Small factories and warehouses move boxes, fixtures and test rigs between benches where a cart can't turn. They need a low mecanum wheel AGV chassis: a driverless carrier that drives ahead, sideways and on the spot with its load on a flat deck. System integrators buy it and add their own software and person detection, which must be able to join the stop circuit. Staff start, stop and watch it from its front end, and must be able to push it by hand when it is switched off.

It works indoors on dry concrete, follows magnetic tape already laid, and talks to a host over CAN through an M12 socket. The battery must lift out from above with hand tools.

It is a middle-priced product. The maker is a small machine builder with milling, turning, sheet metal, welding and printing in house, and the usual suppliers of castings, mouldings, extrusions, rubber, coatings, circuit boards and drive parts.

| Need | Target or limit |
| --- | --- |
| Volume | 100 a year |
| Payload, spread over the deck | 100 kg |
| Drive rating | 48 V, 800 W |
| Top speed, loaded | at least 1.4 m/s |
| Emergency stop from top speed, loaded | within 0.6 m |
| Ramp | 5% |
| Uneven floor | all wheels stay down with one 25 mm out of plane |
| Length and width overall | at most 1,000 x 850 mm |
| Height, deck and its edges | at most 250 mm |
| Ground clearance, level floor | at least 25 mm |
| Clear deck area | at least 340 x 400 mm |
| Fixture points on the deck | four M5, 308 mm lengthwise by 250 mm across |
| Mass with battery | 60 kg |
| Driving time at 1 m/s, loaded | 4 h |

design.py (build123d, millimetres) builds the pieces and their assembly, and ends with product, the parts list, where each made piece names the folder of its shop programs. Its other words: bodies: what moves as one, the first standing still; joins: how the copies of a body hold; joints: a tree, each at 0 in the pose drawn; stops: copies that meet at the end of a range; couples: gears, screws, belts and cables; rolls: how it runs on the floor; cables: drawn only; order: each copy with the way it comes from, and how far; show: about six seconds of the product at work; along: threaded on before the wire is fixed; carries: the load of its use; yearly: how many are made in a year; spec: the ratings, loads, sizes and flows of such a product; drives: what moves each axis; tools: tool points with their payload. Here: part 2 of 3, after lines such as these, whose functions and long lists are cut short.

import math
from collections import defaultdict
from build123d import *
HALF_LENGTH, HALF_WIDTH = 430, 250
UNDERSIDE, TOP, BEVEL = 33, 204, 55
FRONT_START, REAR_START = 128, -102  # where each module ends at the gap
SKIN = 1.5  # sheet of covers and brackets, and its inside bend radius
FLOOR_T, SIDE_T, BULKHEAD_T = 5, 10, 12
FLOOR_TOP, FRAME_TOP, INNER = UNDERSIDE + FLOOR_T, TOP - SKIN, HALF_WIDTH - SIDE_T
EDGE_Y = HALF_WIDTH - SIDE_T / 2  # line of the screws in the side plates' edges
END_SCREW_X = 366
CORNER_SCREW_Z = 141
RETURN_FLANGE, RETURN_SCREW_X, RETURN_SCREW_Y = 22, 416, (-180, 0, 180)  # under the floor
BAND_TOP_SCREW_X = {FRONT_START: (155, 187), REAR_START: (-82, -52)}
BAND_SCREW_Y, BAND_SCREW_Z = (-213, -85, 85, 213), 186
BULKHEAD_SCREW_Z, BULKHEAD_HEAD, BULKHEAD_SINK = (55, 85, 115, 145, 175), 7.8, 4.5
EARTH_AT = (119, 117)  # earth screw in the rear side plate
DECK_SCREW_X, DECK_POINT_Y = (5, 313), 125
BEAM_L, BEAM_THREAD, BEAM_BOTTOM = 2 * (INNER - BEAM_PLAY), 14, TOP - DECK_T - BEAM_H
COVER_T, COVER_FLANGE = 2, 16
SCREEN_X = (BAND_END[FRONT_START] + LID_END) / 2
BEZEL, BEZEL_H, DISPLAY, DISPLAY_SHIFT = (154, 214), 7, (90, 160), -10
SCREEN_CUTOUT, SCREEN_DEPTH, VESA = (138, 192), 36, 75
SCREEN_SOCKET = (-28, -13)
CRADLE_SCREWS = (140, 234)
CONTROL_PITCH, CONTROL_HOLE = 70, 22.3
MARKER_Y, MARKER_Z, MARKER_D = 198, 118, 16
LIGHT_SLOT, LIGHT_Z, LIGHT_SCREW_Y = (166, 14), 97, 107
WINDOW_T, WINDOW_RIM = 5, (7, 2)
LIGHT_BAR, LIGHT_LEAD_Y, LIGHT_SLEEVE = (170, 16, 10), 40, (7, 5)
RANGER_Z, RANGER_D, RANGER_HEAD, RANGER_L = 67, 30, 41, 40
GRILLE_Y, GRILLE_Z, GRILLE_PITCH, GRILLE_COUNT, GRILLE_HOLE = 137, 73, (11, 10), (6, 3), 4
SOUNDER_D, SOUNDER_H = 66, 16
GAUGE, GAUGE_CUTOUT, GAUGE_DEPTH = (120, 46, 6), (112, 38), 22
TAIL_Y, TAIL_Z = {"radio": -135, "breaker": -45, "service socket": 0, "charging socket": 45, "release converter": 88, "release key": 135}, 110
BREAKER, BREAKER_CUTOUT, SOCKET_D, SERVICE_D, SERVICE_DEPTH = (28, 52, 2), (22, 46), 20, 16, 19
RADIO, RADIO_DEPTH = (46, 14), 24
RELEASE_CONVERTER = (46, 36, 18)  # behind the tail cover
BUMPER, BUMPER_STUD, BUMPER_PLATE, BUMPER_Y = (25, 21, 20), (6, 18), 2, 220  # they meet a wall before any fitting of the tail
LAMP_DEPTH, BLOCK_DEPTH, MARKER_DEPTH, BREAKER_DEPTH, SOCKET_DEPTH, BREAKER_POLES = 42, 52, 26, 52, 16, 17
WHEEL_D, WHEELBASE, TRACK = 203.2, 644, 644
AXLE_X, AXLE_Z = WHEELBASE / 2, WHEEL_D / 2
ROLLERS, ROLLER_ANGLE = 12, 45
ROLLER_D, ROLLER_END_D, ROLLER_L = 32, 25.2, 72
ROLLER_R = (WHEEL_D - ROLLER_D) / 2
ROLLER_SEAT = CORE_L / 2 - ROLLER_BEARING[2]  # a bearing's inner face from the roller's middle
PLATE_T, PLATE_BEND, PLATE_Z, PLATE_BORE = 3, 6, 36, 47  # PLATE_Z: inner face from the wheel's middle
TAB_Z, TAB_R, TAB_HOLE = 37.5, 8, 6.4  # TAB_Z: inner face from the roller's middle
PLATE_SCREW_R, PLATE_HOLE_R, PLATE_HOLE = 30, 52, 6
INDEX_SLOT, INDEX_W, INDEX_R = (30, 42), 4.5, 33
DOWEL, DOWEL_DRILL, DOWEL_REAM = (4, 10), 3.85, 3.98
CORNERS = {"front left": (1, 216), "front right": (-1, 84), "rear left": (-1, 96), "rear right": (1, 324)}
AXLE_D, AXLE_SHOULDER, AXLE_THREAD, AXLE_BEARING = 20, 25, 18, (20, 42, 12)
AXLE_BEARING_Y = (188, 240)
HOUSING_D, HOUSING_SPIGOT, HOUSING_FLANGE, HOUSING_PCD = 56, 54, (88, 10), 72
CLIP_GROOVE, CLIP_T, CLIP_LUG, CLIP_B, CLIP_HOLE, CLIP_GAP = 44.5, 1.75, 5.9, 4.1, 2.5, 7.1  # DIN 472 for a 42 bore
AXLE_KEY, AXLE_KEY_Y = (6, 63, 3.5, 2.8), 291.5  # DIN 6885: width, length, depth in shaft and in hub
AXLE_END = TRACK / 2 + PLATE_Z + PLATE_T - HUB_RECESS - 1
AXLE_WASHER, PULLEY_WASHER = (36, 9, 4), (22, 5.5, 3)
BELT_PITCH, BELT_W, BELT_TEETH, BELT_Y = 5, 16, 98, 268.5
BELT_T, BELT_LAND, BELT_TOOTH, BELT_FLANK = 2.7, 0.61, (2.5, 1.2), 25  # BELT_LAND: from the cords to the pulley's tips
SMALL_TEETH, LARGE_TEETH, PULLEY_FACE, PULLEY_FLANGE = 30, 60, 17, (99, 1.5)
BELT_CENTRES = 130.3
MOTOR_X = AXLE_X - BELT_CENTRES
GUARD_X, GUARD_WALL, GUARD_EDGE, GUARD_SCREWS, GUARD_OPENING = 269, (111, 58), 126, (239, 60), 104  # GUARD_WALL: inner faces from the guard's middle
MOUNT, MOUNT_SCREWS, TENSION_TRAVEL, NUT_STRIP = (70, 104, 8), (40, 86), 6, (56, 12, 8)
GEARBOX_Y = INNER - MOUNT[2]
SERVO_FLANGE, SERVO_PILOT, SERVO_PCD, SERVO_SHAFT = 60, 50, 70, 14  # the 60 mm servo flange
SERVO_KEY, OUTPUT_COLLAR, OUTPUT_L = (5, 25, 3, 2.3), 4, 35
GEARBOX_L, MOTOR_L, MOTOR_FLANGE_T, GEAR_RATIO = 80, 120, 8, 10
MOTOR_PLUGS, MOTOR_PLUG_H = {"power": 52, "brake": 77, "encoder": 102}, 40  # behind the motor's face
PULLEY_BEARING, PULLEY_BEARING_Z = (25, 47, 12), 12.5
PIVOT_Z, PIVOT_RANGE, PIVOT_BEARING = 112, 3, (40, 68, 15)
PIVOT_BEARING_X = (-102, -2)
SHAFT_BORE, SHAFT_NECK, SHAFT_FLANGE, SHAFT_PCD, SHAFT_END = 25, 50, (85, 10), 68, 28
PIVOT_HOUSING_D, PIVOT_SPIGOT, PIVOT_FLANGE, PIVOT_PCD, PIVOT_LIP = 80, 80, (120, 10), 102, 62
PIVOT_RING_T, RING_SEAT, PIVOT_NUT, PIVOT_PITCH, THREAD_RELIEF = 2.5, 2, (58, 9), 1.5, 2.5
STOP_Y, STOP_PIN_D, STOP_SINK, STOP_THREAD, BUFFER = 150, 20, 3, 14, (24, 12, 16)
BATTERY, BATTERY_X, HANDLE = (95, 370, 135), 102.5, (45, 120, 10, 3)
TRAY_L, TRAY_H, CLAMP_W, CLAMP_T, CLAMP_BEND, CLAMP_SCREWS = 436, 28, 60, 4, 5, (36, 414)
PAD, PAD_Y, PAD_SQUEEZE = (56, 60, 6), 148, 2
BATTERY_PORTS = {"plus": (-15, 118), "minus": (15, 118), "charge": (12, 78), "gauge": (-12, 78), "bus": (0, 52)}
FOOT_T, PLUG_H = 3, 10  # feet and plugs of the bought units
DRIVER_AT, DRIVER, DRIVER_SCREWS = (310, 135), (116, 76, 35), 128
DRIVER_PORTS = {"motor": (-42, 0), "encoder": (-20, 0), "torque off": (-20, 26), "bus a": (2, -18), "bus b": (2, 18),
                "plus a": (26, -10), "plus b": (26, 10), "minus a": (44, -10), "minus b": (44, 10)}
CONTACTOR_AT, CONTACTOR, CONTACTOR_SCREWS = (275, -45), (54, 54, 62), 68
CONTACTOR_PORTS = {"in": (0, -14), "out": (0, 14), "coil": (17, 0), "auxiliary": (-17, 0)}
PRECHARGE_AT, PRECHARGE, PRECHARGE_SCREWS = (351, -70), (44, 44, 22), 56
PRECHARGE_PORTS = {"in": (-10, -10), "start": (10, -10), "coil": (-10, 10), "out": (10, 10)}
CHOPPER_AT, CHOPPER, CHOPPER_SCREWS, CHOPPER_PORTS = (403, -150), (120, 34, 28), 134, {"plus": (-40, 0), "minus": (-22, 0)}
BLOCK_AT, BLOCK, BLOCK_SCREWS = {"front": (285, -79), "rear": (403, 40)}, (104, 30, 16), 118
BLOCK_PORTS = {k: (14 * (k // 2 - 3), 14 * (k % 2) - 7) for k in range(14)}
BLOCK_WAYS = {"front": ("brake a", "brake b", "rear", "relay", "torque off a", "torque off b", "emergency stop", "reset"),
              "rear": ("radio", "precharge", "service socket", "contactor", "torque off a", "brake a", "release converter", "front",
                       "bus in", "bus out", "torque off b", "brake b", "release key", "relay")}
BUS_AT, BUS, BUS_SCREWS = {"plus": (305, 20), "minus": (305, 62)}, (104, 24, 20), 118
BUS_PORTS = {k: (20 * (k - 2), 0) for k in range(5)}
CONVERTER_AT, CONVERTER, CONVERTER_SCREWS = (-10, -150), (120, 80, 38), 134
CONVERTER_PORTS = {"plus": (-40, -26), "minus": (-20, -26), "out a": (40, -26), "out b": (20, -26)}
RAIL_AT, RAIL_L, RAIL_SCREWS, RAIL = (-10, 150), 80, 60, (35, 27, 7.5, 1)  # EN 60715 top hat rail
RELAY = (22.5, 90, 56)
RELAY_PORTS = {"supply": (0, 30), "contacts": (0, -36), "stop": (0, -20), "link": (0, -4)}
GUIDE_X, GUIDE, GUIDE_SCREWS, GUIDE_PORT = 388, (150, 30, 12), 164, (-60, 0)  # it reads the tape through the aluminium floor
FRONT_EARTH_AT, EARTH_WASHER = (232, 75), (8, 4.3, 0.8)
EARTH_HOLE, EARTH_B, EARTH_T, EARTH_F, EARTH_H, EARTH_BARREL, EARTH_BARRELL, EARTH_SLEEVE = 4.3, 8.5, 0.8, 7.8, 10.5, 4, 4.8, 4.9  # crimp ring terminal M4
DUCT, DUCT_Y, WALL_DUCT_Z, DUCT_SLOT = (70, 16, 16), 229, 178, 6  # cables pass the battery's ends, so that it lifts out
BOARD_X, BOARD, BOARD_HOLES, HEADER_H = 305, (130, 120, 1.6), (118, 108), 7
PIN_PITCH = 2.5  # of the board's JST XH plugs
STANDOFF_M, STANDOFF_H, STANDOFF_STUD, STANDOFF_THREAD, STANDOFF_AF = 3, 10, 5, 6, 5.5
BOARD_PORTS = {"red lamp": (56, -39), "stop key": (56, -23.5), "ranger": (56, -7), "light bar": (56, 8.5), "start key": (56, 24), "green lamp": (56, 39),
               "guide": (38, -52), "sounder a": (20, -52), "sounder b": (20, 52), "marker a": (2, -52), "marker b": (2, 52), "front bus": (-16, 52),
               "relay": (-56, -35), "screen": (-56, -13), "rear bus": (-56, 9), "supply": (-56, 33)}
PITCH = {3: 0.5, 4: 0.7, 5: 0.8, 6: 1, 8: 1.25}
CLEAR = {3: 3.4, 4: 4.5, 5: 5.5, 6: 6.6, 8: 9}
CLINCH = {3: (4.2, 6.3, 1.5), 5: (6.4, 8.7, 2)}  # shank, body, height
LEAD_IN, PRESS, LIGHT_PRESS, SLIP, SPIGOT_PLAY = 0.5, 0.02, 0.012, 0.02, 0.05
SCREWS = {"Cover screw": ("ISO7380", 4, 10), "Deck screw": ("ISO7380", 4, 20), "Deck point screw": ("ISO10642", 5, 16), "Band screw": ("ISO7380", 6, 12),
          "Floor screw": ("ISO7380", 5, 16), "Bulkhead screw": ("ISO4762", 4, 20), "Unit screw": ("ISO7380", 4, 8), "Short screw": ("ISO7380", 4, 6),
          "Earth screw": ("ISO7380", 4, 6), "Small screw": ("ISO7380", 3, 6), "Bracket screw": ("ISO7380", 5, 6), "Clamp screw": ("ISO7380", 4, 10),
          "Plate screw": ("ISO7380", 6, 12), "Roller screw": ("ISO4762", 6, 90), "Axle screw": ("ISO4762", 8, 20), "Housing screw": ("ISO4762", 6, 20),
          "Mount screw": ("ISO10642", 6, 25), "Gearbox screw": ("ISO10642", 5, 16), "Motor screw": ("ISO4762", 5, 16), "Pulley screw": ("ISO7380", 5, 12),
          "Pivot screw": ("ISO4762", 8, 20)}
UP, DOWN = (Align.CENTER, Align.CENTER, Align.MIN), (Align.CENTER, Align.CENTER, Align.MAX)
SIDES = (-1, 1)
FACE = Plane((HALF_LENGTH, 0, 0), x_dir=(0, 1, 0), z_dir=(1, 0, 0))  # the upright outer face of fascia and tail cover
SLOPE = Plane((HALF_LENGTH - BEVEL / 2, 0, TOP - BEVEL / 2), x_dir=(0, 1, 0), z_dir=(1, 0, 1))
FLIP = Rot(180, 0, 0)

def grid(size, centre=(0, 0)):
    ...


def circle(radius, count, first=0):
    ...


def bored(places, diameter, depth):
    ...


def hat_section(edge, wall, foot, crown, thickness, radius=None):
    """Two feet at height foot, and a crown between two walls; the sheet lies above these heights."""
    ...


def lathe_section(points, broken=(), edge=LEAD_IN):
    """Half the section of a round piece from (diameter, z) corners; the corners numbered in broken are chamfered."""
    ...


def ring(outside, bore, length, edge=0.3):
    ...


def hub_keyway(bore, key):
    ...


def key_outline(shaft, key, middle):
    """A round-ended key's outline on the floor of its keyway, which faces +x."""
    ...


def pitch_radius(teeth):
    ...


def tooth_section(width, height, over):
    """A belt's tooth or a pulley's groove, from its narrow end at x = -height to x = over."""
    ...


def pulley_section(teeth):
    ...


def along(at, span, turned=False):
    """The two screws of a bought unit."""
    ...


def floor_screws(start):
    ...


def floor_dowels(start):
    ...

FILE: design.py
def make_clinch_nut(size):
    shank, body, height = CLINCH[size]
    with BuildPart() as nut:
        revolve(lathe_section([(size, -0.9), (shank, -0.9), (shank, 0), (body, 0), (body, height), (size, height)]))
    return nut.part


def make_inner_ring(bearing):
    bore, outside, width = bearing
    shoulder = bore + (0.38 if bearing == PIVOT_BEARING else 0.32) * (outside - bore)
    with BuildPart() as inner:
        revolve(lathe_section([(bore, 0), (shoulder, 0), (shoulder, width), (bore, width)], (0, 3), 0.3))
    return inner.part


def make_outer_ring(bearing):
    bore, outside, width = bearing
    shoulder = bore + (0.4 if bearing == PIVOT_BEARING else 0.345) * (outside - bore)
    with BuildPart() as outer:
        revolve(lathe_section([(shoulder, 0), (outside, 0), (outside, width), (shoulder, width)], (1, 2), 0.3))
    return outer.part


def make_circlip():
    outer = CLIP_GROOVE / 2
    reach, across = outer - CLIP_LUG + CLIP_HOLE, CLIP_GAP / 2 + CLIP_HOLE  # a plier hole from the middle of the ring, and of the gap
    turn = math.asin(across / reach)
    with BuildPart() as clip:
        with BuildSketch() as flat:
            Circle(outer + CLIP_B)
            with Locations((0, -0.2 * CLIP_B)):
                Circle(outer - 0.8 * CLIP_B, mode=Mode.SUBTRACT)
            with Locations(Rot(0, 0, math.degrees(turn))), Locations((-CLIP_GAP / 4, -outer)):
                Rectangle(2 * CLIP_HOLE + CLIP_GAP / 2, 2 * CLIP_LUG)
            mirror(about=Plane.YZ)
            Circle(outer, mode=Mode.INTERSECT)
            Rectangle(CLIP_GAP, 2 * outer, align=(Align.CENTER, Align.MAX), mode=Mode.SUBTRACT)
            fillet(flat.vertices(), 0.2 * CLIP_B)
            with Locations(*[(s * across, -reach * math.cos(turn)) for s in SIDES]):
                Circle(CLIP_HOLE / 2, mode=Mode.SUBTRACT)
        extrude(amount=CLIP_T)
    return clip.part


def make_dowel():
    with BuildPart() as dowel:
        revolve(lathe_section([(0, 0), (DOWEL[0], 0), DOWEL, (0, DOWEL[1])], (1, 2), 0.4))
    return dowel.part


def make_axle_key():
    with BuildPart() as key:
        extrude(key_outline(AXLE_D, AXLE_KEY, 0), AXLE_KEY[0])
    return key.part


def make_pivot_nut():
    with BuildPart() as nut:
        add(ring(PIVOT_NUT[0], PIVOT_BEARING[0], PIVOT_NUT[1], edge=0))
        chamfer(nut.edges().filter_by(GeomType.CIRCLE).group_by(SortBy.RADIUS)[-1], 2)
        with PolarLocations(PIVOT_NUT[0] / 2, 4):
            Box(5, 6, PIVOT_NUT[1], align=UP, mode=Mode.SUBTRACT)
    return nut.part


def make_standoff():
    pitch = PITCH[STANDOFF_M]
    with BuildPart() as standoff:
        Cylinder(0.59 * STANDOFF_AF, STANDOFF_H, align=UP)
        chamfer(standoff.edges().filter_by(GeomType.CIRCLE), 0.08 * STANDOFF_AF)
        with BuildSketch():
            RegularPolygon(STANDOFF_AF / 2, 6, major_radius=False, rotation=30)
        extrude(amount=STANDOFF_H, mode=Mode.INTERSECT)
        bored([(0, 0, STANDOFF_H)], STANDOFF_M, STANDOFF_THREAD)
        Cylinder(STANDOFF_M / 2 - 0.65 * pitch, 1.5 * pitch, align=DOWN)
        with Locations((0, 0, -1.5 * pitch)):
            Cylinder(STANDOFF_M / 2, STANDOFF_STUD - 1.5 * pitch, align=DOWN)
        chamfer(standoff.edges().group_by(Axis.Z)[0], 0.6 * pitch)
    return standoff.part


def make_earth_terminal():
    with BuildPart() as terminal:
        with BuildSketch():
            Circle(EARTH_B / 2)
            with Locations((EARTH_F / 2 - 0.1, 0)):
                Rectangle(EARTH_F - 0.2, 0.85 * EARTH_BARREL)
            Circle(EARTH_HOLE / 2, mode=Mode.SUBTRACT)
        extrude(amount=EARTH_T)
        with BuildSketch(Plane.YZ.offset(EARTH_F - 0.8)):
            with Locations((0, EARTH_BARREL / 2)):
                Circle(EARTH_BARREL / 2)
                Circle(EARTH_BARREL / 2 - EARTH_T, mode=Mode.SUBTRACT)
        extrude(amount=EARTH_BARRELL)
    return terminal.part


def make_earth_sleeve():
    with BuildPart() as sleeve:
        with BuildSketch(Plane.YZ.offset(EARTH_F)):
            with Locations((0, EARTH_BARREL / 2)):
                Circle(EARTH_SLEEVE / 2)
                Circle(EARTH_BARREL / 2 + 0.03, mode=Mode.SUBTRACT)
        extrude(amount=EARTH_H)
        fillet(sleeve.edges().filter_by(GeomType.CIRCLE).group_by(Axis.X)[-1].sort_by(SortBy.RADIUS)[-1], 0.2)
    return sleeve.part


def make_cable_duct():
    length, width, height = DUCT
    with BuildPart() as duct:
        with BuildSketch(Plane.YZ), Locations((0, height / 2)):
            Rectangle(width, height)
            Rectangle(width - 2, height - 2, mode=Mode.SUBTRACT)
            Rectangle(DUCT_SLOT, height, align=(Align.CENTER, Align.MIN), mode=Mode.SUBTRACT)
        extrude(amount=length / 2, both=True)
    return duct.part


def make_wheel_pulley():
    flange, rim = PULLEY_FLANGE
    with BuildPart() as pulley:
        extrude(pulley_section(LARGE_TEETH), PULLEY_FACE / 2, both=True)
        with Locations(*[(0, 0, s * (PULLEY_FACE + rim) / 2) for s in SIDES]):
            Cylinder(flange / 2, rim)
        Hole(AXLE_D / 2)
        extrude(hub_keyway(AXLE_D, AXLE_KEY), PULLEY_FACE, both=True, mode=Mode.SUBTRACT)
    return pulley.part


def make_belt():
    """The small pulley is at the origin, the large one on +x."""
    small, large = pitch_radius(SMALL_TEETH), pitch_radius(LARGE_TEETH)
    lean = math.asin((large - small) / BELT_CENTRES)
    wrap, run = large * (math.pi / 2 + lean), BELT_CENTRES * math.cos(lean)

    def point(s, out):  # s along the pitch line from the far side of the large pulley
        angle = min(s / large, math.pi / 2 + lean) + max(s - wrap - run, 0) / small
        way = Vector(math.cos(angle), math.sin(angle))
        if s > wrap + run:
            return way * (small + out)
        return Vector(BELT_CENTRES, 0) + way * (large + out) + Vector(-way.Y, way.X) * max(s - wrap, 0)

    def loop(out):
        a, b = point(wrap, out), point(wrap + run, out)
        with BuildSketch() as face:
            with BuildLine():
                Line(a, b)
                ThreePointArc(b, (-small - out, 0), (b.X, -b.Y))
                Line((b.X, -b.Y), (a.X, -a.Y))
                ThreePointArc((a.X, -a.Y), (BELT_CENTRES + large + out, 0), a)
            make_face()
        return face.sketch

    teeth = []
    for k in range(BELT_TEETH // 2 + 1):
        root, out = point(k * BELT_PITCH, -BELT_LAND), point(k * BELT_PITCH, 1) - point(k * BELT_PITCH, 0)
        teeth += [Pos(root.X, s * root.Y) * Rot(0, 0, s * math.degrees(math.atan2(out.Y, out.X))) for s in (SIDES if k % (BELT_TEETH // 2) else (1,))]
    with BuildPart() as belt:
        with BuildSketch():
            add(loop(BELT_T - BELT_TOOTH[1] - BELT_LAND))
            add(loop(-BELT_LAND), mode=Mode.SUBTRACT)
            with Locations(*teeth):
                add(tooth_section(*BELT_TOOTH, over=0.05))
        extrude(amount=BELT_W / 2, both=True)
    return belt.part


# ======== Bought units

def make_gearbox_case():
    with BuildPart() as case:
        Cylinder(SERVO_FLANGE / 2 - 1, GEARBOX_L, align=DOWN)
        for z, length in ((0, 10), (24 - GEARBOX_L, 24)):
            with BuildSketch(Plane.XY.offset(z)):
                RectangleRounded(SERVO_FLANGE, SERVO_FLANGE, 3)
            extrude(amount=-length)
        Cylinder(SERVO_PILOT / 2, 3, align=UP)
        room = [(0, -GEARBOX_L), (SERVO_PILOT + SLIP, -GEARBOX_L), (SERVO_PILOT + SLIP, 4 - GEARBOX_L), (26, 4 - GEARBOX_L), (26, 5 - GEARBOX_L), (32.1, 5 - GEARBOX_L), (32.1, -45),
                (20, -45), (20, -42), (44.1, -42), (44.1, -18), (17.1, -18), (17.1, 3), (0, 3)]
        revolve(lathe_section(room), mode=Mode.SUBTRACT)
        bored([(*p, z) for p in circle(SERVO_PCD / 2, 4, 45) for z in (0, -GEARBOX_L)], 5, 10)
    return case.part


def make_gearbox_output():
    with BuildPart() as output:
        revolve(lathe_section([(0, -41.9), (44, -41.9), (44, -18.1), (17, -18.1), (17, OUTPUT_COLLAR), (SERVO_SHAFT, OUTPUT_COLLAR), (SERVO_SHAFT, OUTPUT_L), (0, OUTPUT_L)], (6,)))
        extrude(key_outline(SERVO_SHAFT, SERVO_KEY, (OUTPUT_COLLAR + OUTPUT_L) / 2), SERVO_KEY[0])
        bored([(0, 0, OUTPUT_L)], 5, 12)
    return output.part


def make_gearbox_input():
    low = 5.1 - GEARBOX_L
    with BuildPart() as hub:
        revolve(lathe_section([(SERVO_SHAFT, low), (32, low), (32, -45.1), (12, -45.1), (12, -42.4), (0, -42.4), (0, -49), (SERVO_SHAFT, -49)]))
        extrude(Plane.XY.offset(low) * hub_keyway(SERVO_SHAFT, SERVO_KEY), -49 - low, mode=Mode.SUBTRACT)
    return hub.part


def make_motor_stator():
    """Its flange is on z = 0. Brake and encoder lie in the rear of the case."""
    with BuildPart() as stator:
        with BuildSketch():
            RectangleRounded(SERVO_FLANGE, SERVO_FLANGE, 3)
        extrude(amount=-MOTOR_L)
        with BuildSketch(Plane.XY.offset(-MOTOR_FLANGE_T)):
            with Locations(*grid((SERVO_FLANGE, SERVO_FLANGE))):
                RectangleRounded(22, 22, 5)
        extrude(amount=-MOTOR_L, mode=Mode.SUBTRACT)
        Cylinder(SERVO_PILOT / 2, 3, align=UP)
        with Locations(*[(0, MOTOR_PLUG_H - 2, -z) for z in MOTOR_PLUGS.values()]):
            Box(16, 18, 20, align=DOWN)
        revolve(lathe_section([(0, -100), (SERVO_SHAFT + 0.1, -100), (SERVO_SHAFT + 0.1, -60), (31, -60), (31, -14),
                               (SERVO_SHAFT + 0.1, -14), (SERVO_SHAFT + 0.1, 3), (0, 3)]), mode=Mode.SUBTRACT)
        bored(circle(SERVO_PCD / 2, 4, 45), CLEAR[5], MOTOR_FLANGE_T)
    return stator.part


def make_motor_rotor():
    with BuildPart() as rotor:
        revolve(lathe_section([(0, -99), (SERVO_SHAFT, -99), (SERVO_SHAFT, -59.9), (30, -59.9), (30, -14.1), (SERVO_SHAFT, -14.1), (SERVO_SHAFT, 30), (0, 30)], (6,)))
        extrude(key_outline(SERVO_SHAFT, (SERVO_KEY[0], 20, SERVO_KEY[2]), 18), SERVO_KEY[0])
    return rotor.part


def floor_unit(size, screws, ports, plug=(12, 12), corner=3):
    """A case on a foot with two screw holes, and a plug or terminal on top for each port."""
    with BuildPart() as unit:
        with BuildSketch():
            RectangleRounded(screws + 12, min(size[1], 60), 3)
        extrude(amount=FOOT_T)
        with BuildSketch():
            RectangleRounded(*size[:2], corner)
        extrude(amount=size[2])
        with BuildSketch(Plane.XY.offset(size[2])):
            with Locations(*ports.values()):
                RectangleRounded(*plug, 2)
        extrude(amount=PLUG_H)
        bored(along((0, 0), screws), CLEAR[4], FOOT_T)
    return unit.part


def make_servo_driver():
    return floor_unit(DRIVER, DRIVER_SCREWS, DRIVER_PORTS, (12, 16))


def make_contactor():
    return floor_unit(CONTACTOR, CONTACTOR_SCREWS, CONTACTOR_PORTS, corner=26)


def make_precharge_unit():
    return floor_unit(PRECHARGE, PRECHARGE_SCREWS, PRECHARGE_PORTS)


def make_brake_chopper():
    return floor_unit(CHOPPER, CHOPPER_SCREWS, CHOPPER_PORTS)


def make_terminal_block():
    return floor_unit(BLOCK, BLOCK_SCREWS, BLOCK_PORTS, (10, 10))


def make_bus_bar():
    return floor_unit(BUS, BUS_SCREWS, BUS_PORTS, (10, 10))


def make_converter():
    return floor_unit(CONVERTER, CONVERTER_SCREWS, CONVERTER_PORTS)


def make_release_converter():
    with BuildPart() as converter:
        Box(*RELEASE_CONVERTER, align=DOWN)
    return converter.part


def make_guide_sensor():
    return floor_unit(GUIDE, GUIDE_SCREWS, {"bus": GUIDE_PORT})


def make_rail():
    width, back, height, t = RAIL
    with BuildPart() as rail:
        extrude(Plane.YZ * hat_section(width / 2, back / 2, height - t, 0, t), RAIL_L / 2, both=True)
        bored(along((0, 0), RAIL_SCREWS), CLEAR[4], 2 * t)
    return rail.part


def make_safety_relay():
    width, back, height, t = RAIL
    with BuildPart() as relay:
        with Locations((0, 0, 3)):
            Box(RELAY[0], RELAY[1], RELAY[2] - 3, align=UP)
        with BuildSketch(Plane.YZ):  # the foot hooks under the rail's lips
            with Locations((0, height)):
                Rectangle(width, t, align=(Align.CENTER, Align.MAX))
                Rectangle(width - 1.4, height, align=(Align.CENTER, Align.MAX))
        extrude(amount=RELAY[0], both=True, mode=Mode.SUBTRACT)
        with Locations(*[(*p, RELAY[2]) for p in RELAY_PORTS.values()]):
            Box(20, 10, PLUG_H, align=UP)
    return relay.part


def make_battery():
    with BuildPart() as battery:
        Box(*BATTERY, align=UP)
        fillet(battery.edges().filter_by(Axis.Y), 4)
        with BuildSketch(Plane.YZ.offset(BATTERY[0] / 2)):
            with Locations(*BATTERY_PORTS.values()):
                Circle(8)
        extrude(amount=PLUG_H)
        reach, span, wide, thick = HANDLE
        with BuildSketch(Plane.XY.offset(BATTERY[2])):
            RectangleRounded(2 * reach, span, 1.5 * wide)
            RectangleRounded(2 * (reach - wide), span - 2 * wide, wide / 2, mode=Mode.SUBTRACT)
            Rectangle(reach, span, align=(Align.MAX, Align.CENTER), mode=Mode.SUBTRACT)
            with GridLocations(0, span - wide, 1, 2):
                RectangleRounded(2 * wide, 2 * wide, 2)
        extrude(amount=thick)
    return battery.part


def make_screen_case():
    """The bezel seats on z = 0."""
    with BuildPart() as case:
        Box(*BEZEL, BEZEL_H, align=UP)
        chamfer(case.edges().group_by(Axis.Z)[-1], 4)
        with BuildSketch():
            RectangleRounded(SCREEN_CUTOUT[0] - 1, SCREEN_CUTOUT[1] - 1, 3)
        extrude(amount=-SCREEN_DEPTH)
        with Locations((0, 0, BEZEL_H)):
            Box(BEZEL[0] - 14, BEZEL[1] - 14, 2, align=DOWN, mode=Mode.SUBTRACT)
        with Locations((*SCREEN_SOCKET, -SCREEN_DEPTH)):
            Box(14, 22, PLUG_H, align=DOWN)
        bored([(*p, -SCREEN_DEPTH) for p in grid((VESA, VESA))], 4, 8)
    return case.part


def make_screen_frame():
    with BuildPart() as frame:
        Box(BEZEL[0] - 14, BEZEL[1] - 14, 2, align=DOWN)
        with Locations((DISPLAY_SHIFT, 0)):
            Box(*DISPLAY, 2, align=DOWN, mode=Mode.SUBTRACT)
    return frame.part


def make_screen_glass():
    with BuildPart() as glass:
        Box(*DISPLAY, 1.5, align=UP)
    return glass.part


# Panel fittings seat on z = 0 and look to +z.

def control_barrel(collar, height, depth, room):
    with BuildPart() as barrel:
        revolve(lathe_section([(0, -depth), (22, -depth), (22, 0), (collar, 0), (collar, height), (room, height), (room, 1), (0, 1)], (4,), 1))
        with Locations((0, 11, 0)):
            Box(3, 3, SKIN, align=DOWN)
        with Locations((0, 11, -depth)):  # keyway for the contact block
            Box(3.1, 3.1, 4, align=UP, mode=Mode.SUBTRACT)
    return barrel.part


def make_lamp_body():
    return control_barrel(30, 7, LAMP_DEPTH, 24)


def make_lamp_lens():
    with BuildPart() as lens:
        revolve(lathe_section([(0, 1), (24, 1), (24, 7), (28, 7), (27, 13), (17, 13), (17, 14.5), (0, 14.5)], (4, 6), 1))
    return lens.part


def make_key_barrel():
    return control_barrel(29.5, 8, 18, 22.8)


def make_key_cap():
    with BuildPart() as cap:
        with Locations((0, 0, 5)):
            Cylinder(22.5 / 2, 4.5, align=UP)
        fillet(cap.edges().group_by(Axis.Z)[-1], 0.8)
    return cap.part


def make_key_lock():
    with BuildPart() as lock:
        revolve(lathe_section([(0, 1.1), (22.6, 1.1), (22.6, 9), (0, 9)], (2,)))
        with Locations((0, 0, 9)):
            Box(2, 8, 6, align=DOWN, mode=Mode.SUBTRACT)
    return lock.part


def make_mushroom_barrel():
    return control_barrel(29.5, 7, 18, 18.3)


def make_mushroom_head():
    with BuildPart() as head:
        revolve(lathe_section([(0, 5), (18, 5), (18, 11), (40, 11), (40, 19), (24, 22), (0, 22)]))
        fillet(head.edges().filter_by(GeomType.CIRCLE).group_by(SortBy.RADIUS)[-1], 2)
    return head.part


def make_contact_block():
    with BuildPart() as block:
        with BuildSketch(Plane.XY.offset(-14)):
            RectangleRounded(30, 38, 2)
        extrude(amount=-10)
        with Locations((0, 0, -24)):
            Box(20, 38, BLOCK_DEPTH - 24, align=DOWN)
        bored([(0, 0, -14)], 22, 4)
        with Locations((0, 11, -14)):
            Box(3, 3, 4, align=DOWN)
    return block.part


def make_marker_body():
    with BuildPart() as body:
        revolve(lathe_section([(0, -MARKER_DEPTH), (MARKER_D, -MARKER_DEPTH), (MARKER_D, 0), (18, 0), (18, 2), (10.5, 2), (10.5, -2), (0, -2)], (4,), 0.7))
    return body.part


def make_marker_lens():
    with BuildPart() as lens:
        with Locations((0, 0, -2)):
            Cylinder(10.5 / 2, 5.8, align=UP)
        fillet(lens.edges().group_by(Axis.Z)[-1], 1.7)
    return lens.part


def make_ranger():
    with BuildPart() as ranger:
        revolve(lathe_section([(0, -RANGER_L), (RANGER_D, -RANGER_L), (RANGER_D, 0), (RANGER_HEAD, 0), (RANGER_HEAD, 2), (0, 2)], (1, 4)))
    return ranger.part


def make_sounder():
    with BuildPart() as sounder:
        revolve(lathe_section([(0, -SOUNDER_H), (30, -SOUNDER_H), (30, -10), (SOUNDER_D, -3), (SOUNDER_D, 0), (SOUNDER_D - 6, 0), (16, -6), (0, -5)]))
    return sounder.part


def make_light_bar():
    with BuildPart() as bar:
        Box(*LIGHT_BAR, align=DOWN)
        with Locations((LIGHT_LEAD_Y, 0, -LIGHT_BAR[2])):  # a moulded sleeve takes the leads through the bracket
            Cylinder(LIGHT_SLEEVE[0] / 2, LIGHT_SLEEVE[1], align=DOWN)
    return bar.part


def snap_in_case(bezel, cutout, depth):
    with BuildPart() as case:
        Box(*bezel, align=UP)
        chamfer(case.edges().group_by(Axis.Z)[-1], bezel[2] / 4)
        with BuildSketch():
            RectangleRounded(cutout[0] - 0.4, cutout[1] - 0.4, 2)
        extrude(amount=-depth)
        for s in SIDES:  # spring catches
            with BuildSketch(Plane.XZ):
                x = s * cutout[0] / 2
                Polygon((x - s, -SKIN), (x + s * 0.6, -SKIN), (x - s, -14), align=None)
            extrude(amount=5, both=True)
    return case.part


def make_gauge():
    return snap_in_case(GAUGE, GAUGE_CUTOUT, GAUGE_DEPTH)


def make_breaker():
    with BuildPart() as breaker:
        add(snap_in_case(BREAKER, BREAKER_CUTOUT, BREAKER_DEPTH - PLUG_H))
        with BuildSketch(Plane.YZ):
            Polygon((-16, 0), (16, 0), (16, BREAKER[2]), (-16, BREAKER[2] + 2), align=None)
        extrude(amount=8, both=True)
        with Locations(*[(0, s * BREAKER_POLES, PLUG_H - BREAKER_DEPTH) for s in SIDES]):
            Cylinder(5, PLUG_H, align=DOWN)
    return breaker.part


def make_charging_socket():
    """Its live contacts are sunk in the insulator."""
    with BuildPart() as socket:
        revolve(lathe_section([(0, -SOCKET_DEPTH), (SOCKET_D, -SOCKET_DEPTH), (SOCKET_D, 0), (26, 0), (26, 2), (17, 2), (17, -4), (0, -4)], (4,)))
        bored([(*p, -4) for p in circle(5.5, 3, 90)], 2.5, 8)
    return socket.part


def make_service_socket():
    """M12, A-coded, IEC 61076-2-101; shell, insert and contacts in one."""
    with BuildPart() as socket:
        revolve(lathe_section([(0, -SERVICE_DEPTH), (8.4, -SERVICE_DEPTH), (8.4, -15), (SERVICE_D, -15), (SERVICE_D, 0),
                               (20, 0), (20, 4), (12, 4), (12, -5), (8.4, -5), (8.4, 3.5), (0, 3.5)], (6,)))
        bored([(*p, 3.5) for p in [(0, 0), *circle(2.75, 4, 45)]], 1, 9)
    return socket.part


def make_radio():
    """The aerial lies in its flat head, outside the steel cover."""
    with BuildPart() as radio:
        revolve(lathe_section([(0, -RADIO_DEPTH), (SERVICE_D, -RADIO_DEPTH), (SERVICE_D, 0), (RADIO[0], 0), RADIO, (0, RADIO[1])], (1,)))
        fillet(radio.edges().group_by(Axis.Z)[-1], 5)
    return radio.part


def make_bumper_stud():
    (d, length), plate = BUMPER_STUD, BUMPER[0] - 2
    with BuildPart() as stud:
        revolve(lathe_section([(0, -length), (d, -length), (d, 0), (plate, 0), (plate, BUMPER_PLATE), (0, BUMPER_PLATE)], (1,)))
    return stud.part


def make_bumper():
    foot, nose, height = BUMPER
    with BuildPart() as bumper:
        revolve(lathe_section([(0, BUMPER_PLATE), (foot - 2, BUMPER_PLATE), (foot - 2, 0), (foot, 0), (nose, height), (0, height)]))
        fillet(bumper.edges().group_by(Axis.Z)[-1], 1.5)
    return bumper.part


# ======== Where every copy stands, what it moves with, and the order in which it goes in

PLACES, BODIES = defaultdict(list), defaultdict(list, {"rear module": []})
JOINS, JOINTS, COUPLES, DRIVES, STOPS, WHEELS = [], [], [], [], [], []
MODULE = {"front": Rot(0, 0, 180), "rear": Location()}
START = {"front": FRONT_START, "rear": REAR_START}


def xyz(vector):
    return [round(v, 4) + 0.0 for v in vector]


def way(place, local=(0, 0, 1)):
    """The direction of one of a place's axes."""
    return xyz((place * Pos(local)).position - place.position)


def copy(piece, place, body):
    PLACES[piece].append(place)
    BODIES[body].append(name := f"{piece}-{len(PLACES[piece])}")
    return name


def put(steps, copies, direction=None, travel=60):
    steps.append({"put": copies} | ({"from": direction, "travel": travel} if direction else {}))
    return copies[0]


def fit(steps, piece, places, body, side=1, travel=60):
    """Copies that go in together, from their own +z or -z."""
    places = places if isinstance(places, list) else [places]
    return put(steps, [copy(piece, p, body) for p in places], way(places[0], (0, 0, side)), travel)


def screw_in(steps, screw, places, body):
    fit(steps, screw, places, body, travel=SCREWS[screw][2] + 3)


def put_group(steps, name, inner, direction, travel):
    steps.append({"group": name, "steps": inner})
    put(steps, ["@" + name], direction, travel)


def hinge(name, on, moves, place, **more):
    JOINTS.append({"name": name, "type": "hinge", "on": on, "moves": moves, "at": xyz(place.position), "axis": way(place)} | more)


def bearing(steps, name, place, inner_body, outer_body, side, travel):
    rings = [copy(f"{name} inner ring", place, inner_body), copy(f"{name} outer ring", place, outer_body)]
    put(steps, rings, way(place, (0, 0, side)), travel)
    return rings


def build_roller(steps, name, place, wheel):
    """A roller is built upright, with its bearings, spacer and sleeves, and then bolted between two tabs. A flat punch presses both rings of a bearing, the second until it meets the spacer."""
    roller = []
    core, tread = copy("Roller core", place, name), copy("Roller tread", place, name)
    put(roller, [core])
    put(roller, [tread], way(place), ROLLER_L + 2)
    JOINS.append([tread, core, "overmould"])
    for second, end in enumerate((place, place * FLIP)):
        if second:
            fit(roller, "Roller spacer", end, wheel, travel=ROLLER_L)
        JOINS.append([bearing(roller, "Roller bearing", end * Pos(0, 0, ROLLER_SEAT), wheel, name, 1, 12)[1], core, "press"])
        fit(roller, "Roller sleeve", end, wheel, travel=22)
    put_group(steps, name, roller, way(place, (1, 0, 0)), 35)
    screw_in(steps, "Roller screw", [place * FLIP * Pos(0, 0, TAB_Z + PLATE_T)], wheel)
    fit(steps, "Roller nut", place * Pos(0, 0, TAB_Z + PLATE_T), wheel, travel=12)
    hinge(name, wheel, name, place)
    return tread


def build_wheel(corner, middle):
    """The rollers' nuts stay slack until all twelve are in, and the plates' own screws go in last: till then the plates give on spigots and dowels, and the tabs open by 1."""
    hand, wheel, steps = CORNERS[corner][0], f"{corner} wheel", []
    put(steps, [hub := copy("Wheel hub", middle, wheel)])
    faces = (middle * Pos(0, 0, PLATE_Z), middle * FLIP * Pos(0, 0, PLATE_Z))
    for face in faces:
        JOINS.append([fit(steps, "Index dowel", face * Pos(INDEX_R, 0, PLATE_T - DOWEL[1]), wheel, travel=12), hub, "press"])
        fit(steps, "Right-hand plate" if hand > 0 else "Left-hand plate", face, wheel, travel=30)
    seats = [middle * Rot(0, 0, 360 * k / ROLLERS) * Pos(ROLLER_R, 0) * Rot(-hand * ROLLER_ANGLE, 0, 0) for k in range(ROLLERS)]
    WHEELS.append([wheel, *[build_roller(steps, f"{corner} roller {k + 1}", seat, wheel) for k, seat in enumerate(seats)]])
    for face in faces:
        screw_in(steps, "Plate screw", [face * Pos(*p, PLATE_T) for p in circle(PLATE_SCREW_R, 3, 60)], wheel)
    return steps


def shaft_line(end, side, x):
    """A line across the chassis at axle height: z runs outward from the middle plane, y up."""
    return MODULE[end] * Plane((x, 0, AXLE_Z), x_dir=(-side, 0, 0), z_dir=(0, side, 0)).location


def corner_name(end, side):
    return f"{end} {'right' if (side > 0) == (end == 'rear') else 'left'}"


def build_axle(steps, end, side):
    """The axle on its bearings, in its housing, screwed to the side plate."""
    corner, frame, line = corner_name(end, side), f"{end} module", shaft_line(end, side, AXLE_X)
    wheel, shaft, cartridge = f"{corner} wheel", [], []
    put(shaft, [axle := copy("Axle", line * Rot(0, 0, CORNERS[corner][1]) * Pos(0, 0, AXLE_BEARING_Y[0] - 1), wheel)])
    for y, direction in zip(AXLE_BEARING_Y, SIDES):
        JOINS.append([bearing(shaft, "Axle bearing", line * Pos(0, 0, y), wheel, frame, direction, 90)[0], axle, "press"])
    put(cartridge, [housing := copy("Axle housing", line * Pos(0, 0, INNER), frame)])
    put_group(cartridge, f"{corner} axle", shaft, way(line, (0, 0, -1)), 150)
    JOINS.append([fit(cartridge, "Axle circlip", line * Pos(0, 0, AXLE_BEARING_Y[0] - CLIP_T), frame, -1, 12), housing, "snap"])
    put_group(steps, f"{corner} cartridge", cartridge, way(line, (0, 0, -1)), 90)
    screw_in(steps, "Housing screw", [line * Pos(*p, INNER - HOUSING_FLANGE[1]) * FLIP for p in circle(HOUSING_PCD / 2, 4, 45)], frame)
    hinge(wheel, frame, wheel, Plane(origin=(line * Pos(0, 0, TRACK / 2)).position, z_dir=(0, -1, 0)).location)


def build_drive(steps, end, side):
    """Motor, gearbox, mount and small pulley, screwed to the side plate."""
    corner, frame, drive = corner_name(end, side), f"{end} module", []
    face = shaft_line(end, side, MOTOR_X) * Pos(0, 0, GEARBOX_Y)
    back, pulley, rotor = face * Pos(0, 0, -GEARBOX_L), f"{corner} pulley", f"{corner} rotor"
    put(drive, [copy("Motor mount", face, frame)])
    gearbox = [copy("Gearbox case", face, frame), copy("Gearbox input", face, rotor), copy("Gearbox output", face, pulley)]
    put(drive, gearbox, way(face, (0, 0, -1)), 40)
    screw_in(drive, "Gearbox screw", [face * Pos(*p, MOUNT[2]) for p in circle(SERVO_PCD / 2, 4, 45)], frame)
    motor = [copy("Motor stator", back, frame), copy("Motor rotor", back, rotor)]
    put(drive, motor, way(face, (0, 0, -1)), 35)
    screw_in(drive, "Motor screw", [back * Pos(*p, -MOTOR_FLANGE_T) * FLIP for p in circle(SERVO_PCD / 2, 4, 45)], frame)
    put(output := [], [small := copy("Motor pulley", face, pulley)])
    JOINS.append([bearing(output, "Pulley bearing", face * Pos(0, 0, PULLEY_BEARING_Z), pulley, frame, -1, 30)[0], small, "press"])
    put_group(drive, f"{corner} output", output, way(face), 35)
    fit(drive, "Pulley washer", face * Pos(0, 0, OUTPUT_L + 1), pulley, travel=12)
    screw_in(drive, "Pulley screw", [face * Pos(0, 0, OUTPUT_L + 1 + PULLEY_WASHER[2])], pulley)
    put_group(steps, f"{corner} drive", drive, way(face, (0, 0, -1)), 45)
    fit(steps, "Nut strip", [face * Pos(0, s * MOUNT_SCREWS[1] / 2) * FLIP for s in SIDES], frame, travel=10)
    screw_in(steps, "Mount screw", [face * Pos(*p, MOUNT[2] + SIDE_T) for p in grid(MOUNT_SCREWS)], frame)
    for body in (pulley, rotor):
        hinge(body, frame, body, Plane(origin=face.position, z_dir=(0, -1, 0)).location)
    COUPLES.append({"follows": rotor, "drive": pulley, "ratio": GEAR_RATIO, "between": gearbox[1:], "unit": True})
    # 0.64 N m and 3000 rpm, through 10:1 and 2:1 at 88 %; the drivers allow twice the rated current
    DRIVES.append({"joint": f"{corner} wheel", "by": motor, "rated": 11, "peak": 22, "speed": 900, "brake": True})
    return small


def mount_wheel(steps, end, side, small):
    """Spacer, key, large pulley, belt, guard and wheel, clamped by the end screw."""
    corner = corner_name(end, side)
    wheel, line = f"{corner} wheel", shaft_line(end, side, AXLE_X) * Rot(0, 0, CORNERS[corner][1])
    fit(steps, "Axle spacer", line * Pos(0, 0, AXLE_BEARING_Y[1] + AXLE_BEARING[2]), wheel, travel=80)
    put(steps, [copy("Axle key", line * Pos(0, 0, AXLE_KEY_Y), wheel)], way(line, (1, 0, 0)), 8)
    large = fit(steps, "Wheel pulley", line * Pos(0, 0, BELT_Y), wheel, travel=75)
    belt = copy("Belt", MODULE[end] * Pos(MOTOR_X, side * BELT_Y, AXLE_Z) * Rot(90, 0, 0), f"{end} module")
    steps.append({"put": [belt], "in_place": "wound"})  # endless: it slips over the small pulley with the drive slid in
    COUPLES.insert(0, {"follows": f"{corner} pulley", "drive": wheel, "between": [small, large], "belt": belt})
    guard = MODULE[end] * Plane((GUARD_X, side * HALF_WIDTH, AXLE_Z), x_dir=(1, 0, 0), z_dir=(0, side, 0)).location
    fit(steps, "Belt guard", guard, f"{end} module", travel=80)
    screw_in(steps, "Unit screw", [guard * Pos(*p, SKIN) for p in grid(GUARD_SCREWS)], f"{end} module")
    put_group(steps, f"{corner} rim", build_wheel(corner, line * Pos(0, 0, TRACK / 2)), way(line), 55)
    fit(steps, "Axle washer", line * Pos(0, 0, AXLE_END + 1), wheel, travel=40)
    fit(steps, "Axle screw", line * Pos(0, 0, AXLE_END + 1 + AXLE_WASHER[2]), wheel, travel=55)

def on_floor(end, at, turned=False):
    return MODULE[end] * Pos(*at, FLOOR_TOP) * Rot(0, 0, 90 * turned)


def screw_down(steps, piece, place, span, body, screw="Unit screw", foot=FOOT_T):
    name = fit(steps, piece, place, body, travel=30)
    screw_in(steps, screw, [place * Pos(*p, foot) for p in along((0, 0), span)], body)
    return name


def bond(steps, place, body):
    """A ring terminal on a serrated washer, which bites through the paint."""
    seat = place * Pos(0, 0, EARTH_WASHER[2])
    fit(steps, "Earth washer", place, body, travel=5)
    put(steps, [copy("Earth terminal", seat, body), copy("Earth terminal sleeve", seat, body)], way(place), 5)
    screw_in(steps, "Earth screw", [seat * Pos(0, 0, EARTH_T)], body)


def bulkhead_face(end):
    return MODULE[end] * Plane((START[end] + SKIN, 0, 0), x_dir=(0, -1, 0), z_dir=(-1, 0, 0)).location


PIVOT = Plane((0, 0, PIVOT_Z), x_dir=(0, 1, 0), z_dir=(1, 0, 0)).location
BOARD_PLACE = on_floor("front", (BOARD_X, 0)) * Pos(0, 0, STANDOFF_H)
BATTERY_PLACE = on_floor("rear", (BATTERY_X, 0)) * Pos(0, 0, SKIN)
SCREEN_PLACE = MODULE["front"] * Pos(SCREEN_X, 0, FRAME_TOP + COVER_T)
REAR_EARTH = Plane((EARTH_AT[0], -INNER, EARTH_AT[1]), x_dir=(-1, 0, 0), z_dir=(0, 1, 0)).location
WALL_DUCT = Plane((BATTERY_X, -INNER, WALL_DUCT_Z), x_dir=(1, 0, 0), z_dir=(0, 1, 0)).location
FRONT_EARTH, GUIDE_PLACE = on_floor("front", FRONT_EARTH_AT) * Rot(0, 0, -90), on_floor("front", (GUIDE_X, 0), True)
BLOCK_PLACE = {end: on_floor(end, at, end == "rear") for end, at in BLOCK_AT.items()}


def equip_front(steps, body):
    """Controller and guide sensor on the floor; returns the steps of the bulkhead with shaft and stop pins."""
    fit(steps, "Standoff", [BOARD_PLACE * Pos(*p, -STANDOFF_H) for p in grid(BOARD_HOLES)], body, travel=10)
    fit(steps, "Controller board", BOARD_PLACE, body, travel=20)
    screw_in(steps, "Small screw", [BOARD_PLACE * Pos(*p, BOARD[2]) for p in grid(BOARD_HOLES)], body)
    screw_down(steps, "Guide sensor", GUIDE_PLACE, GUIDE_SCREWS, body)
    bond(steps, FRONT_EARTH, body)
    wall, face = [], bulkhead_face("front")
    put(wall, [copy("Front bulkhead", face, body)])
    seat = face * Pos(0, PIVOT_Z, -BULKHEAD_T)
    fit(wall, "Pivot shaft", seat, body, -1, 175)
    screw_in(wall, "Pivot screw", [seat * Pos(*p, -SHAFT_FLANGE[1]) * FLIP for p in circle(SHAFT_PCD / 2, 6)], body)
    for s in SIDES:
        pin = fit(wall, "Stop pin", face * Pos(s * STOP_Y, PIVOT_Z, -STOP_SINK), body, travel=8)
        screw_in(wall, "Pivot screw", [seat * Pos(s * STOP_Y, 0) * FLIP], body)
        buffer = fit(wall, "Stop buffer", face * Pos(s * STOP_Y, PIVOT_Z, FRONT_START + REAR_START + SKIN), body, travel=20)
        JOINS.append([buffer, pin, "glue"])
        STOPS.append({"joint": "pivot", "at": s * PIVOT_RANGE, "between": [buffer, "Rear bulkhead-1"]})
    return wall


def equip_rear(steps, body):
    """Switchgear on the floor; returns the steps of the bulkhead with the pivot's bearings."""
    screw_down(steps, "Contactor", on_floor("rear", CONTACTOR_AT), CONTACTOR_SCREWS, body)
    screw_down(steps, "Precharge unit", on_floor("rear", PRECHARGE_AT), PRECHARGE_SCREWS, body)
    screw_down(steps, "Brake chopper", on_floor("rear", CHOPPER_AT, True), CHOPPER_SCREWS, body)
    for at in BUS_AT.values():
        screw_down(steps, "Bus bar", on_floor("rear", at), BUS_SCREWS, body)
    screw_down(steps, "Converter", on_floor("rear", CONVERTER_AT, True), CONVERTER_SCREWS, body)
    rail = screw_down(steps, "Rail", on_floor("rear", RAIL_AT, True), RAIL_SCREWS, body, "Short screw", RAIL[3])
    JOINS.append([fit(steps, "Safety relay", on_floor("rear", RAIL_AT, True), body, travel=15), rail, "snap"])
    JOINS.extend([fit(steps, "Cable duct", on_floor("rear", (BATTERY_X, s * DUCT_Y)), body, travel=20), "Rear floor-1", "glue"] for s in SIDES)
    wall, face = [], bulkhead_face("rear")
    put(wall, [copy("Rear bulkhead", face, body)])
    seat = face * Pos(0, PIVOT_Z, -BULKHEAD_T)
    housing = fit(wall, "Pivot housing", seat, body, -1, 25)
    screw_in(wall, "Pivot screw", [seat * Pos(*p, -PIVOT_FLANGE[1]) * FLIP for p in circle(PIVOT_PCD / 2, 6)], body)
    JOINS.append([bearing(wall, "Pivot bearing", PIVOT * Pos(0, 0, PIVOT_BEARING_X[0]), "front module", body, -1, 20)[1], housing, "press"])
    fit(wall, "Pivot spacer", PIVOT * Pos(0, 0, PIVOT_BEARING_X[0] + PIVOT_BEARING[2]), "front module", travel=115)
    JOINS.append([bearing(wall, "Pivot bearing", PIVOT * Pos(0, 0, PIVOT_BEARING_X[1]), "front module", body, 1, 20)[1], housing, "press"])
    return wall


def build_module(end, pulleys):
    """Floor with its electrics, bulkhead, side plates with their drives, band and end cover. It stands on trestles, so that the screws underneath are in reach."""
    steps, body, start, module = [], f"{end} module", START[end], MODULE[end]
    put(steps, [base := copy(f"{end.title()} floor", module * Pos(0, 0, UNDERSIDE), body)])
    JOINS.extend([fit(steps, "Frame dowel", module * Pos(*p, UNDERSIDE), body, travel=12), base, "press"] for p in floor_dowels(start))
    screw_down(steps, "Terminal block", BLOCK_PLACE[end], BLOCK_SCREWS, body)
    for s in SIDES:
        screw_down(steps, "Servo driver", on_floor(end, (DRIVER_AT[0], s * DRIVER_AT[1])), DRIVER_SCREWS, body)
    put_group(steps, f"{end} wall", (equip_front if end == "front" else equip_rear)(steps, body), [0, 0, 1], 60)
    edges, wall = floor_screws(start)
    screw_in(steps, "Floor screw", [module * Pos(*p, UNDERSIDE) * FLIP for p in wall], body)
    for s in SIDES:
        side, plate = [], f"{corner_name(end, s).capitalize()} side plate"
        put(side, [copy(plate, module * Pos(0, s * EDGE_Y + SIDE_T / 2, 0) * Rot(90, 0, 0), body)])
        build_axle(side, end, s)
        pulleys[end, s] = build_drive(side, end, s)
        if end == "rear" and s < 0:
            bond(side, REAR_EARTH, body)
            JOINS.append([fit(side, "Cable duct", WALL_DUCT, body, travel=20), f"{plate}-1", "glue"])
        put_group(steps, f"{corner_name(end, s)} side", side, [0, 0, 1], 180)
        screw_in(steps, "Floor screw", [module * Pos(*p, UNDERSIDE) * FLIP for p in edges if p[1] * s > 0], body)
        screw_in(steps, "Bulkhead screw", [bulkhead_face(end) * Pos(-s * EDGE_Y, z, -BULKHEAD_SINK) for z in BULKHEAD_SCREW_Z], body)
    put(steps, [copy(f"{end.title()} band", module, body)], way(module, (-1, 0, 0)), 180)
    screw_in(steps, "Band screw", [bulkhead_face(end) * Pos(y, BAND_SCREW_Z, SKIN) for y in BAND_SCREW_Y], body)
    screw_in(steps, "Cover screw", [module * Pos(x, s * EDGE_Y, TOP) for s in SIDES for x in BAND_TOP_SCREW_X[start]], body)
    close_end(steps, end, *(("Fascia", equip_fascia) if end == "front" else ("Tail cover", equip_tail)))
    return steps


def fit_battery(steps, body):
    fit(steps, "Battery tray", BATTERY_PLACE * Pos(0, 0, -SKIN), body, travel=170)
    fit(steps, "Battery", BATTERY_PLACE, body, travel=170)
    clamp, pad = [], BATTERY_PLACE * Pos(0, 0, BATTERY[2] - PAD_SQUEEZE)
    put(clamp, [strap := copy("Battery clamp", BATTERY_PLACE, body)])
    JOINS.extend([fit(clamp, "Battery pad", pad * Pos(0, s * PAD_Y), body, -1, 140), strap, "glue"] for s in SIDES)
    put_group(steps, "clamp", clamp, [0, 0, 1], 170)
    screw_in(steps, "Clamp screw", [BATTERY_PLACE * Pos(*p, CLAMP_T) for p in grid(CLAMP_SCREWS)], body)


NOSE, NOSE_SLOPE = MODULE["front"] * FACE.location, MODULE["front"] * SLOPE.location
CONTROLS = {name: NOSE_SLOPE * Pos((k - 2) * CONTROL_PITCH, 0) for k, name in enumerate(("red lamp", "stop key", "emergency stop", "start key", "green lamp"))}
BEHIND = Pos(0, 0, -SKIN) * FLIP
TAIL = {name: FACE.location * Pos(y, TAIL_Z) for name, y in TAIL_Y.items()}


def fit_switch(steps, name, place, body):
    title = name.capitalize()
    put(steps, [copy(f"{title} barrel", place, body), copy(f"{title} head", place, name)], way(place), 25)
    fit(steps, "Control nut", place * BEHIND, body, travel=20)
    fit(steps, f"{title} contacts", place, body, -1, 10)


def equip_fascia(steps, body):
    fit(steps, "Light window", NOSE * Pos(0, LIGHT_Z, -SKIN), body, -1, 10)
    lamp, seat = [], NOSE * Pos(0, 0, -SKIN)
    put(lamp, [bracket := copy("Light bracket", seat, body)])
    for s in SIDES:
        JOINS.append([fit(lamp, "Clinch nut M5", seat * Pos(s * LIGHT_SCREW_Y, MARKER_Z) * BEHIND, body, travel=5), bracket, "press"])
    JOINS.append([fit(lamp, "Light bar", NOSE * Pos(0, LIGHT_Z + 2, -WINDOW_T), body, travel=20), bracket, "glue"])
    put_group(steps, "light", lamp, way(NOSE, (0, 0, -1)), 75)
    screw_in(steps, "Bracket screw", [NOSE * Pos(s * LIGHT_SCREW_Y, MARKER_Z) for s in SIDES], body)
    for name, place in CONTROLS.items():
        title = name.capitalize()
        if "lamp" in name:
            put(steps, [copy(f"{title} body", place, body), copy(f"{title} lens", place, body)], way(place), 50)
            fit(steps, "Control nut", place * BEHIND, body, travel=45)
        else:
            fit_switch(steps, name, place, body)
            JOINTS.append({"name": name, "type": "slide", "on": body, "moves": name, "at": xyz(place.position), "axis": way(place, (0, 0, -1)), "range": [0, 4]})
    for s in SIDES:
        marker = NOSE * Pos(s * MARKER_Y, MARKER_Z)
        put(steps, unit := [copy("Marker lamp lens", marker, body), copy("Marker lamp body", marker, body)], way(NOSE), 30)
        JOINS.append([*unit, "glue"])  # one unit, potted by its maker
        fit(steps, "Marker lamp nut", marker * BEHIND, body, travel=30)
        JOINS.append([fit(steps, "Sounder", NOSE * Pos(s * GRILLE_Y, GRILLE_Z, -SKIN), body, -1, 30), "Fascia-1", "glue"])
    fit(steps, "Ranger", NOSE * Pos(0, RANGER_Z), body, travel=45)
    fit(steps, "Ranger nut", NOSE * Pos(0, RANGER_Z) * BEHIND, body, travel=45)


def equip_tail(steps, body):
    JOINS.append([fit(steps, "Charge gauge", SLOPE.location, body, travel=28), "Tail cover-1", "snap"])
    JOINS.append([fit(steps, "Breaker", TAIL["breaker"], body, travel=58), "Tail cover-1", "snap"])
    JOINS.append([fit(steps, "Release converter", TAIL["release converter"] * Pos(0, 0, -SKIN), body, -1, 30), "Tail cover-1", "glue"])
    for name, nut in (("charging socket", "Charging socket nut"), ("service socket", "Panel nut"), ("radio", "Panel nut")):
        fit(steps, name.capitalize(), TAIL[name], body, travel=28)
        fit(steps, nut, TAIL[name] * BEHIND, body, travel=28)
    fit_switch(steps, "release key", TAIL["release key"], body)
    hinge("release key", body, "release key", TAIL["release key"], range=[-90, 0])
    for s in SIDES:
        place = FACE.location * Pos(s * BUMPER_Y, TAIL_Z)
        put(steps, unit := [copy("Bumper", place, body), copy("Bumper stud", place, body)], way(place), 22)
        JOINS.append([*unit, "glue"])  # one unit, bonded by its maker
        fit(steps, "Bumper nut", place * BEHIND, body, travel=20)


def close_end(steps, end, cover, equip):
    body, module, panel = f"{end} module", MODULE[end], []
    put(panel, [copy(cover, module, body)])
    equip(panel, body)
    put_group(steps, cover.lower(), panel, way(module, (1, 0, 0)), 90)
    screw_in(steps, "Cover screw", [module * Pos(END_SCREW_X, s * EDGE_Y, TOP) for s in SIDES], body)
    screw_in(steps, "Cover screw", [module * FACE.location * Pos(s * EDGE_Y, CORNER_SCREW_Z) for s in SIDES], body)
    screw_in(steps, "Short screw", [module * Pos(RETURN_SCREW_X, y, UNDERSIDE - SKIN) * FLIP for y in RETURN_SCREW_Y], body)


def close_top(steps):
    body, lid, cradle, under = "front module", [], [], SCREEN_PLACE * Pos(0, 0, -COVER_T)
    put(lid, [copy("Top cover", under, body)])
    screen = [copy("Screen case", SCREEN_PLACE, body), copy("Screen frame", SCREEN_PLACE * Pos(0, 0, BEZEL_H), body),
              copy("Screen glass", SCREEN_PLACE * Pos(DISPLAY_SHIFT, 0, BEZEL_H - 2), body)]
    put(lid, screen, [0, 0, 1], 55)
    JOINS.extend([front, screen[0], "glue"] for front in screen[1:])  # one unit, bonded by its maker
    put(cradle, [hat := copy("Screen cradle", under, body)])
    for p in grid(CRADLE_SCREWS):
        JOINS.append([fit(cradle, "Clinch nut M3", under * Pos(p) * BEHIND, body, travel=5), hat, "press"])
    put_group(lid, "cradle", cradle, [0, 0, -1], 50)
    screw_in(lid, "Small screw", [SCREEN_PLACE * Pos(p) for p in grid(CRADLE_SCREWS)], body)
    screw_in(lid, "Unit screw", [SCREEN_PLACE * Pos(*p, -SCREEN_DEPTH) * BEHIND for p in grid((VESA, VESA))], body)
    put_group(steps, "lid", lid, [0, 0, 1], 55)
    screw_in(steps, "Cover screw", [SCREEN_PLACE * Pos(0, s * EDGE_Y) for s in SIDES], body)
    fit(steps, "Deck beam", [Pos(x, 0, BEAM_BOTTOM) * Rot(0, 0, 90) for x in DECK_SCREW_X], "rear module", travel=45)
    fit(steps, "Deck", Location(), "rear module", travel=30)
    screw_in(steps, "Deck screw", [Pos(x, s * EDGE_Y, TOP) for s in SIDES for x in DECK_SCREW_X], "rear module")
    screw_in(steps, "Deck point screw", [Pos(x, s * DECK_POINT_Y, TOP) for s in SIDES for x in DECK_SCREW_X], "rear module")


def build_chassis():
    # An uneven floor twists the modules, so that all four wheels stay down. On a level one the pivot rests at 0.
    hinge("pivot", "rear module", "front module", PIVOT * Pos(0, 0, REAR_START), range=[-PIVOT_RANGE, PIVOT_RANGE], holds_by="load")
    pulleys = {}
    steps = build_module("rear", pulleys)
    put_group(steps, "front", build_module("front", pulleys), [-1, 0, 0], 150)
    behind_bearing = PIVOT * Pos(0, 0, PIVOT_BEARING_X[1] + PIVOT_BEARING[2])
    fit(steps, "Pivot ring", behind_bearing, "front module", travel=18)
    fit(steps, "Pivot nut", behind_bearing * Pos(0, 0, PIVOT_RING_T), "front module", travel=18)
    for (end, side), small in pulleys.items():
        mount_wheel(steps, end, side, small)
    fit_battery(steps, "rear module")
    close_top(steps)
    return steps


ORDER = build_chassis()

# ======== Harness

CABLES = []
BEND = 3.3  # radius, in diameters
TRUNK_Z, LANE_R, LANES, LANE_TURN_X = 156, 8, 7, 45
DUCT_LANES = {"inner": (-3.2, 4), "outer": (3.2, 4), "upper": (0, 10)}


def lead(place, length, at=(0, 0, 0), heading=(0, 0, 1)):
    """A cable's end, and the corner that lies so far out from it."""
    end = (place * Pos(at)).position
    return [end, end + Vector(way(place, heading)) * length]


def riser(place, at, height, level):
    """The lead from a plug on top of a unit, up to that level."""
    return lead(place, level - place.position.Z - height, (*at, height))


def cable(d, colour, start, *way_on, aside=0):
    """From a lead, through corners, to a lead, or so far beside that line. Every corner is rounded."""
    line, side = [*start, *map(Vector, way_on[:-1]), *way_on[-1][::-1]], Vector(0, aside, 0)
    ways = [(b - a).normalized() for a, b in zip(line, line[1:])]
    points = [(line[0] + side, ways[0])]
    for corner, before, after in zip(line[1:], ways, ways[1:]):
        back = max((BEND * d + abs(aside)) * math.tan(math.radians(before.get_angle(after)) / 2), 2)
        points.append((corner - before * back + side, before))
        side -= (before + after) * side.dot(after) / (1 + before.dot(after))
        points.append((corner + after * back + side, after))
    points.append((line[-1] + side, ways[-1]))
    CABLES.append({"d": d, "finish": f"{colour} rubber", "through": [["front module" if p.X < REAR_START else "rear module", xyz(p), xyz(w)] for p, w in points]})


def pair(*line, pins=2):
    """Two single wires side by side, to the first and the last pin of a plug."""
    for s, colour in zip(SIDES, ("red", "black")):
        cable(1.6, colour, *line, aside=s * (pins - 1) * PIN_PITCH / 2)


def driver(end, side, port, level):
    return riser(on_floor(end, (DRIVER_AT[0], side * DRIVER_AT[1])), DRIVER_PORTS[port], DRIVER[2] + PLUG_H, level)


def bar(pole, port, level):
    return riser(on_floor("rear", BUS_AT[pole]), BUS_PORTS[port], BUS[2] + PLUG_H, level)


def contactor(port, level):
    return riser(on_floor("rear", CONTACTOR_AT), CONTACTOR_PORTS[port], CONTACTOR[2] + PLUG_H, level)


def precharge(port, level):
    return riser(on_floor("rear", PRECHARGE_AT), PRECHARGE_PORTS[port], PRECHARGE[2] + PLUG_H, level)


def chopper(port, level):
    return riser(on_floor("rear", CHOPPER_AT, True), CHOPPER_PORTS[port], CHOPPER[2] + PLUG_H, level)


def block(end, port, level):
    return riser(BLOCK_PLACE[end], BLOCK_PORTS[BLOCK_WAYS[end].index(port)], BLOCK[2] + PLUG_H, level)


def motor(end, side, port, length):
    back = shaft_line(end, side, MOTOR_X) * Pos(0, MOTOR_PLUG_H, GEARBOX_Y - GEARBOX_L)
    return lead(back, length, (-8 * side, 0, -MOTOR_PLUGS[port] - 10), (-side, 0, 0))


def tap(side, length):
    """A lead that shares the contactor's input terminal, and leaves it to one side."""
    x, y = CONTACTOR_PORTS["in"]
    return lead(on_floor("rear", CONTACTOR_AT), length, (x + 6 * side, y, CONTACTOR[2] + PLUG_H / 2), (side, 0, 0))


def converter(port, level):
    return riser(on_floor("rear", CONVERTER_AT, True), CONVERTER_PORTS[port], CONVERTER[2] + PLUG_H, level)


def relay(port, level):
    return riser(on_floor("rear", RAIL_AT, True), RELAY_PORTS[port], RELAY[2] + PLUG_H, level)


def header(port, level):
    return riser(BOARD_PLACE, BOARD_PORTS[port], BOARD[2] + HEADER_H, level)


def battery(port, length):
    return lead(BATTERY_PLACE, length, (BATTERY[0] / 2 + PLUG_H, *BATTERY_PORTS[port]), (1, 0, 0))


def behind(place, depth, length, at=(0, 0)):
    return lead(place, length, (*at, -depth), (0, 0, -1))


def lane(number, front_x, rear_x=LANE_TURN_X):
    """The two corners of a straight run through the pivot, rear one first: seven lanes round one in the middle."""
    across = (0, 0) if number is None else circle(LANE_R, LANES)[number]
    return [(PIVOT * Pos(*across, x)).position for x in (rear_x, -front_x)]


def duct(side, place, *xs):
    """Corners on a line through one of the ducts."""
    across, height = DUCT_LANES[place]
    return [(x, side * (DUCT_Y + across), FLOOR_TOP + height) for x in xs]
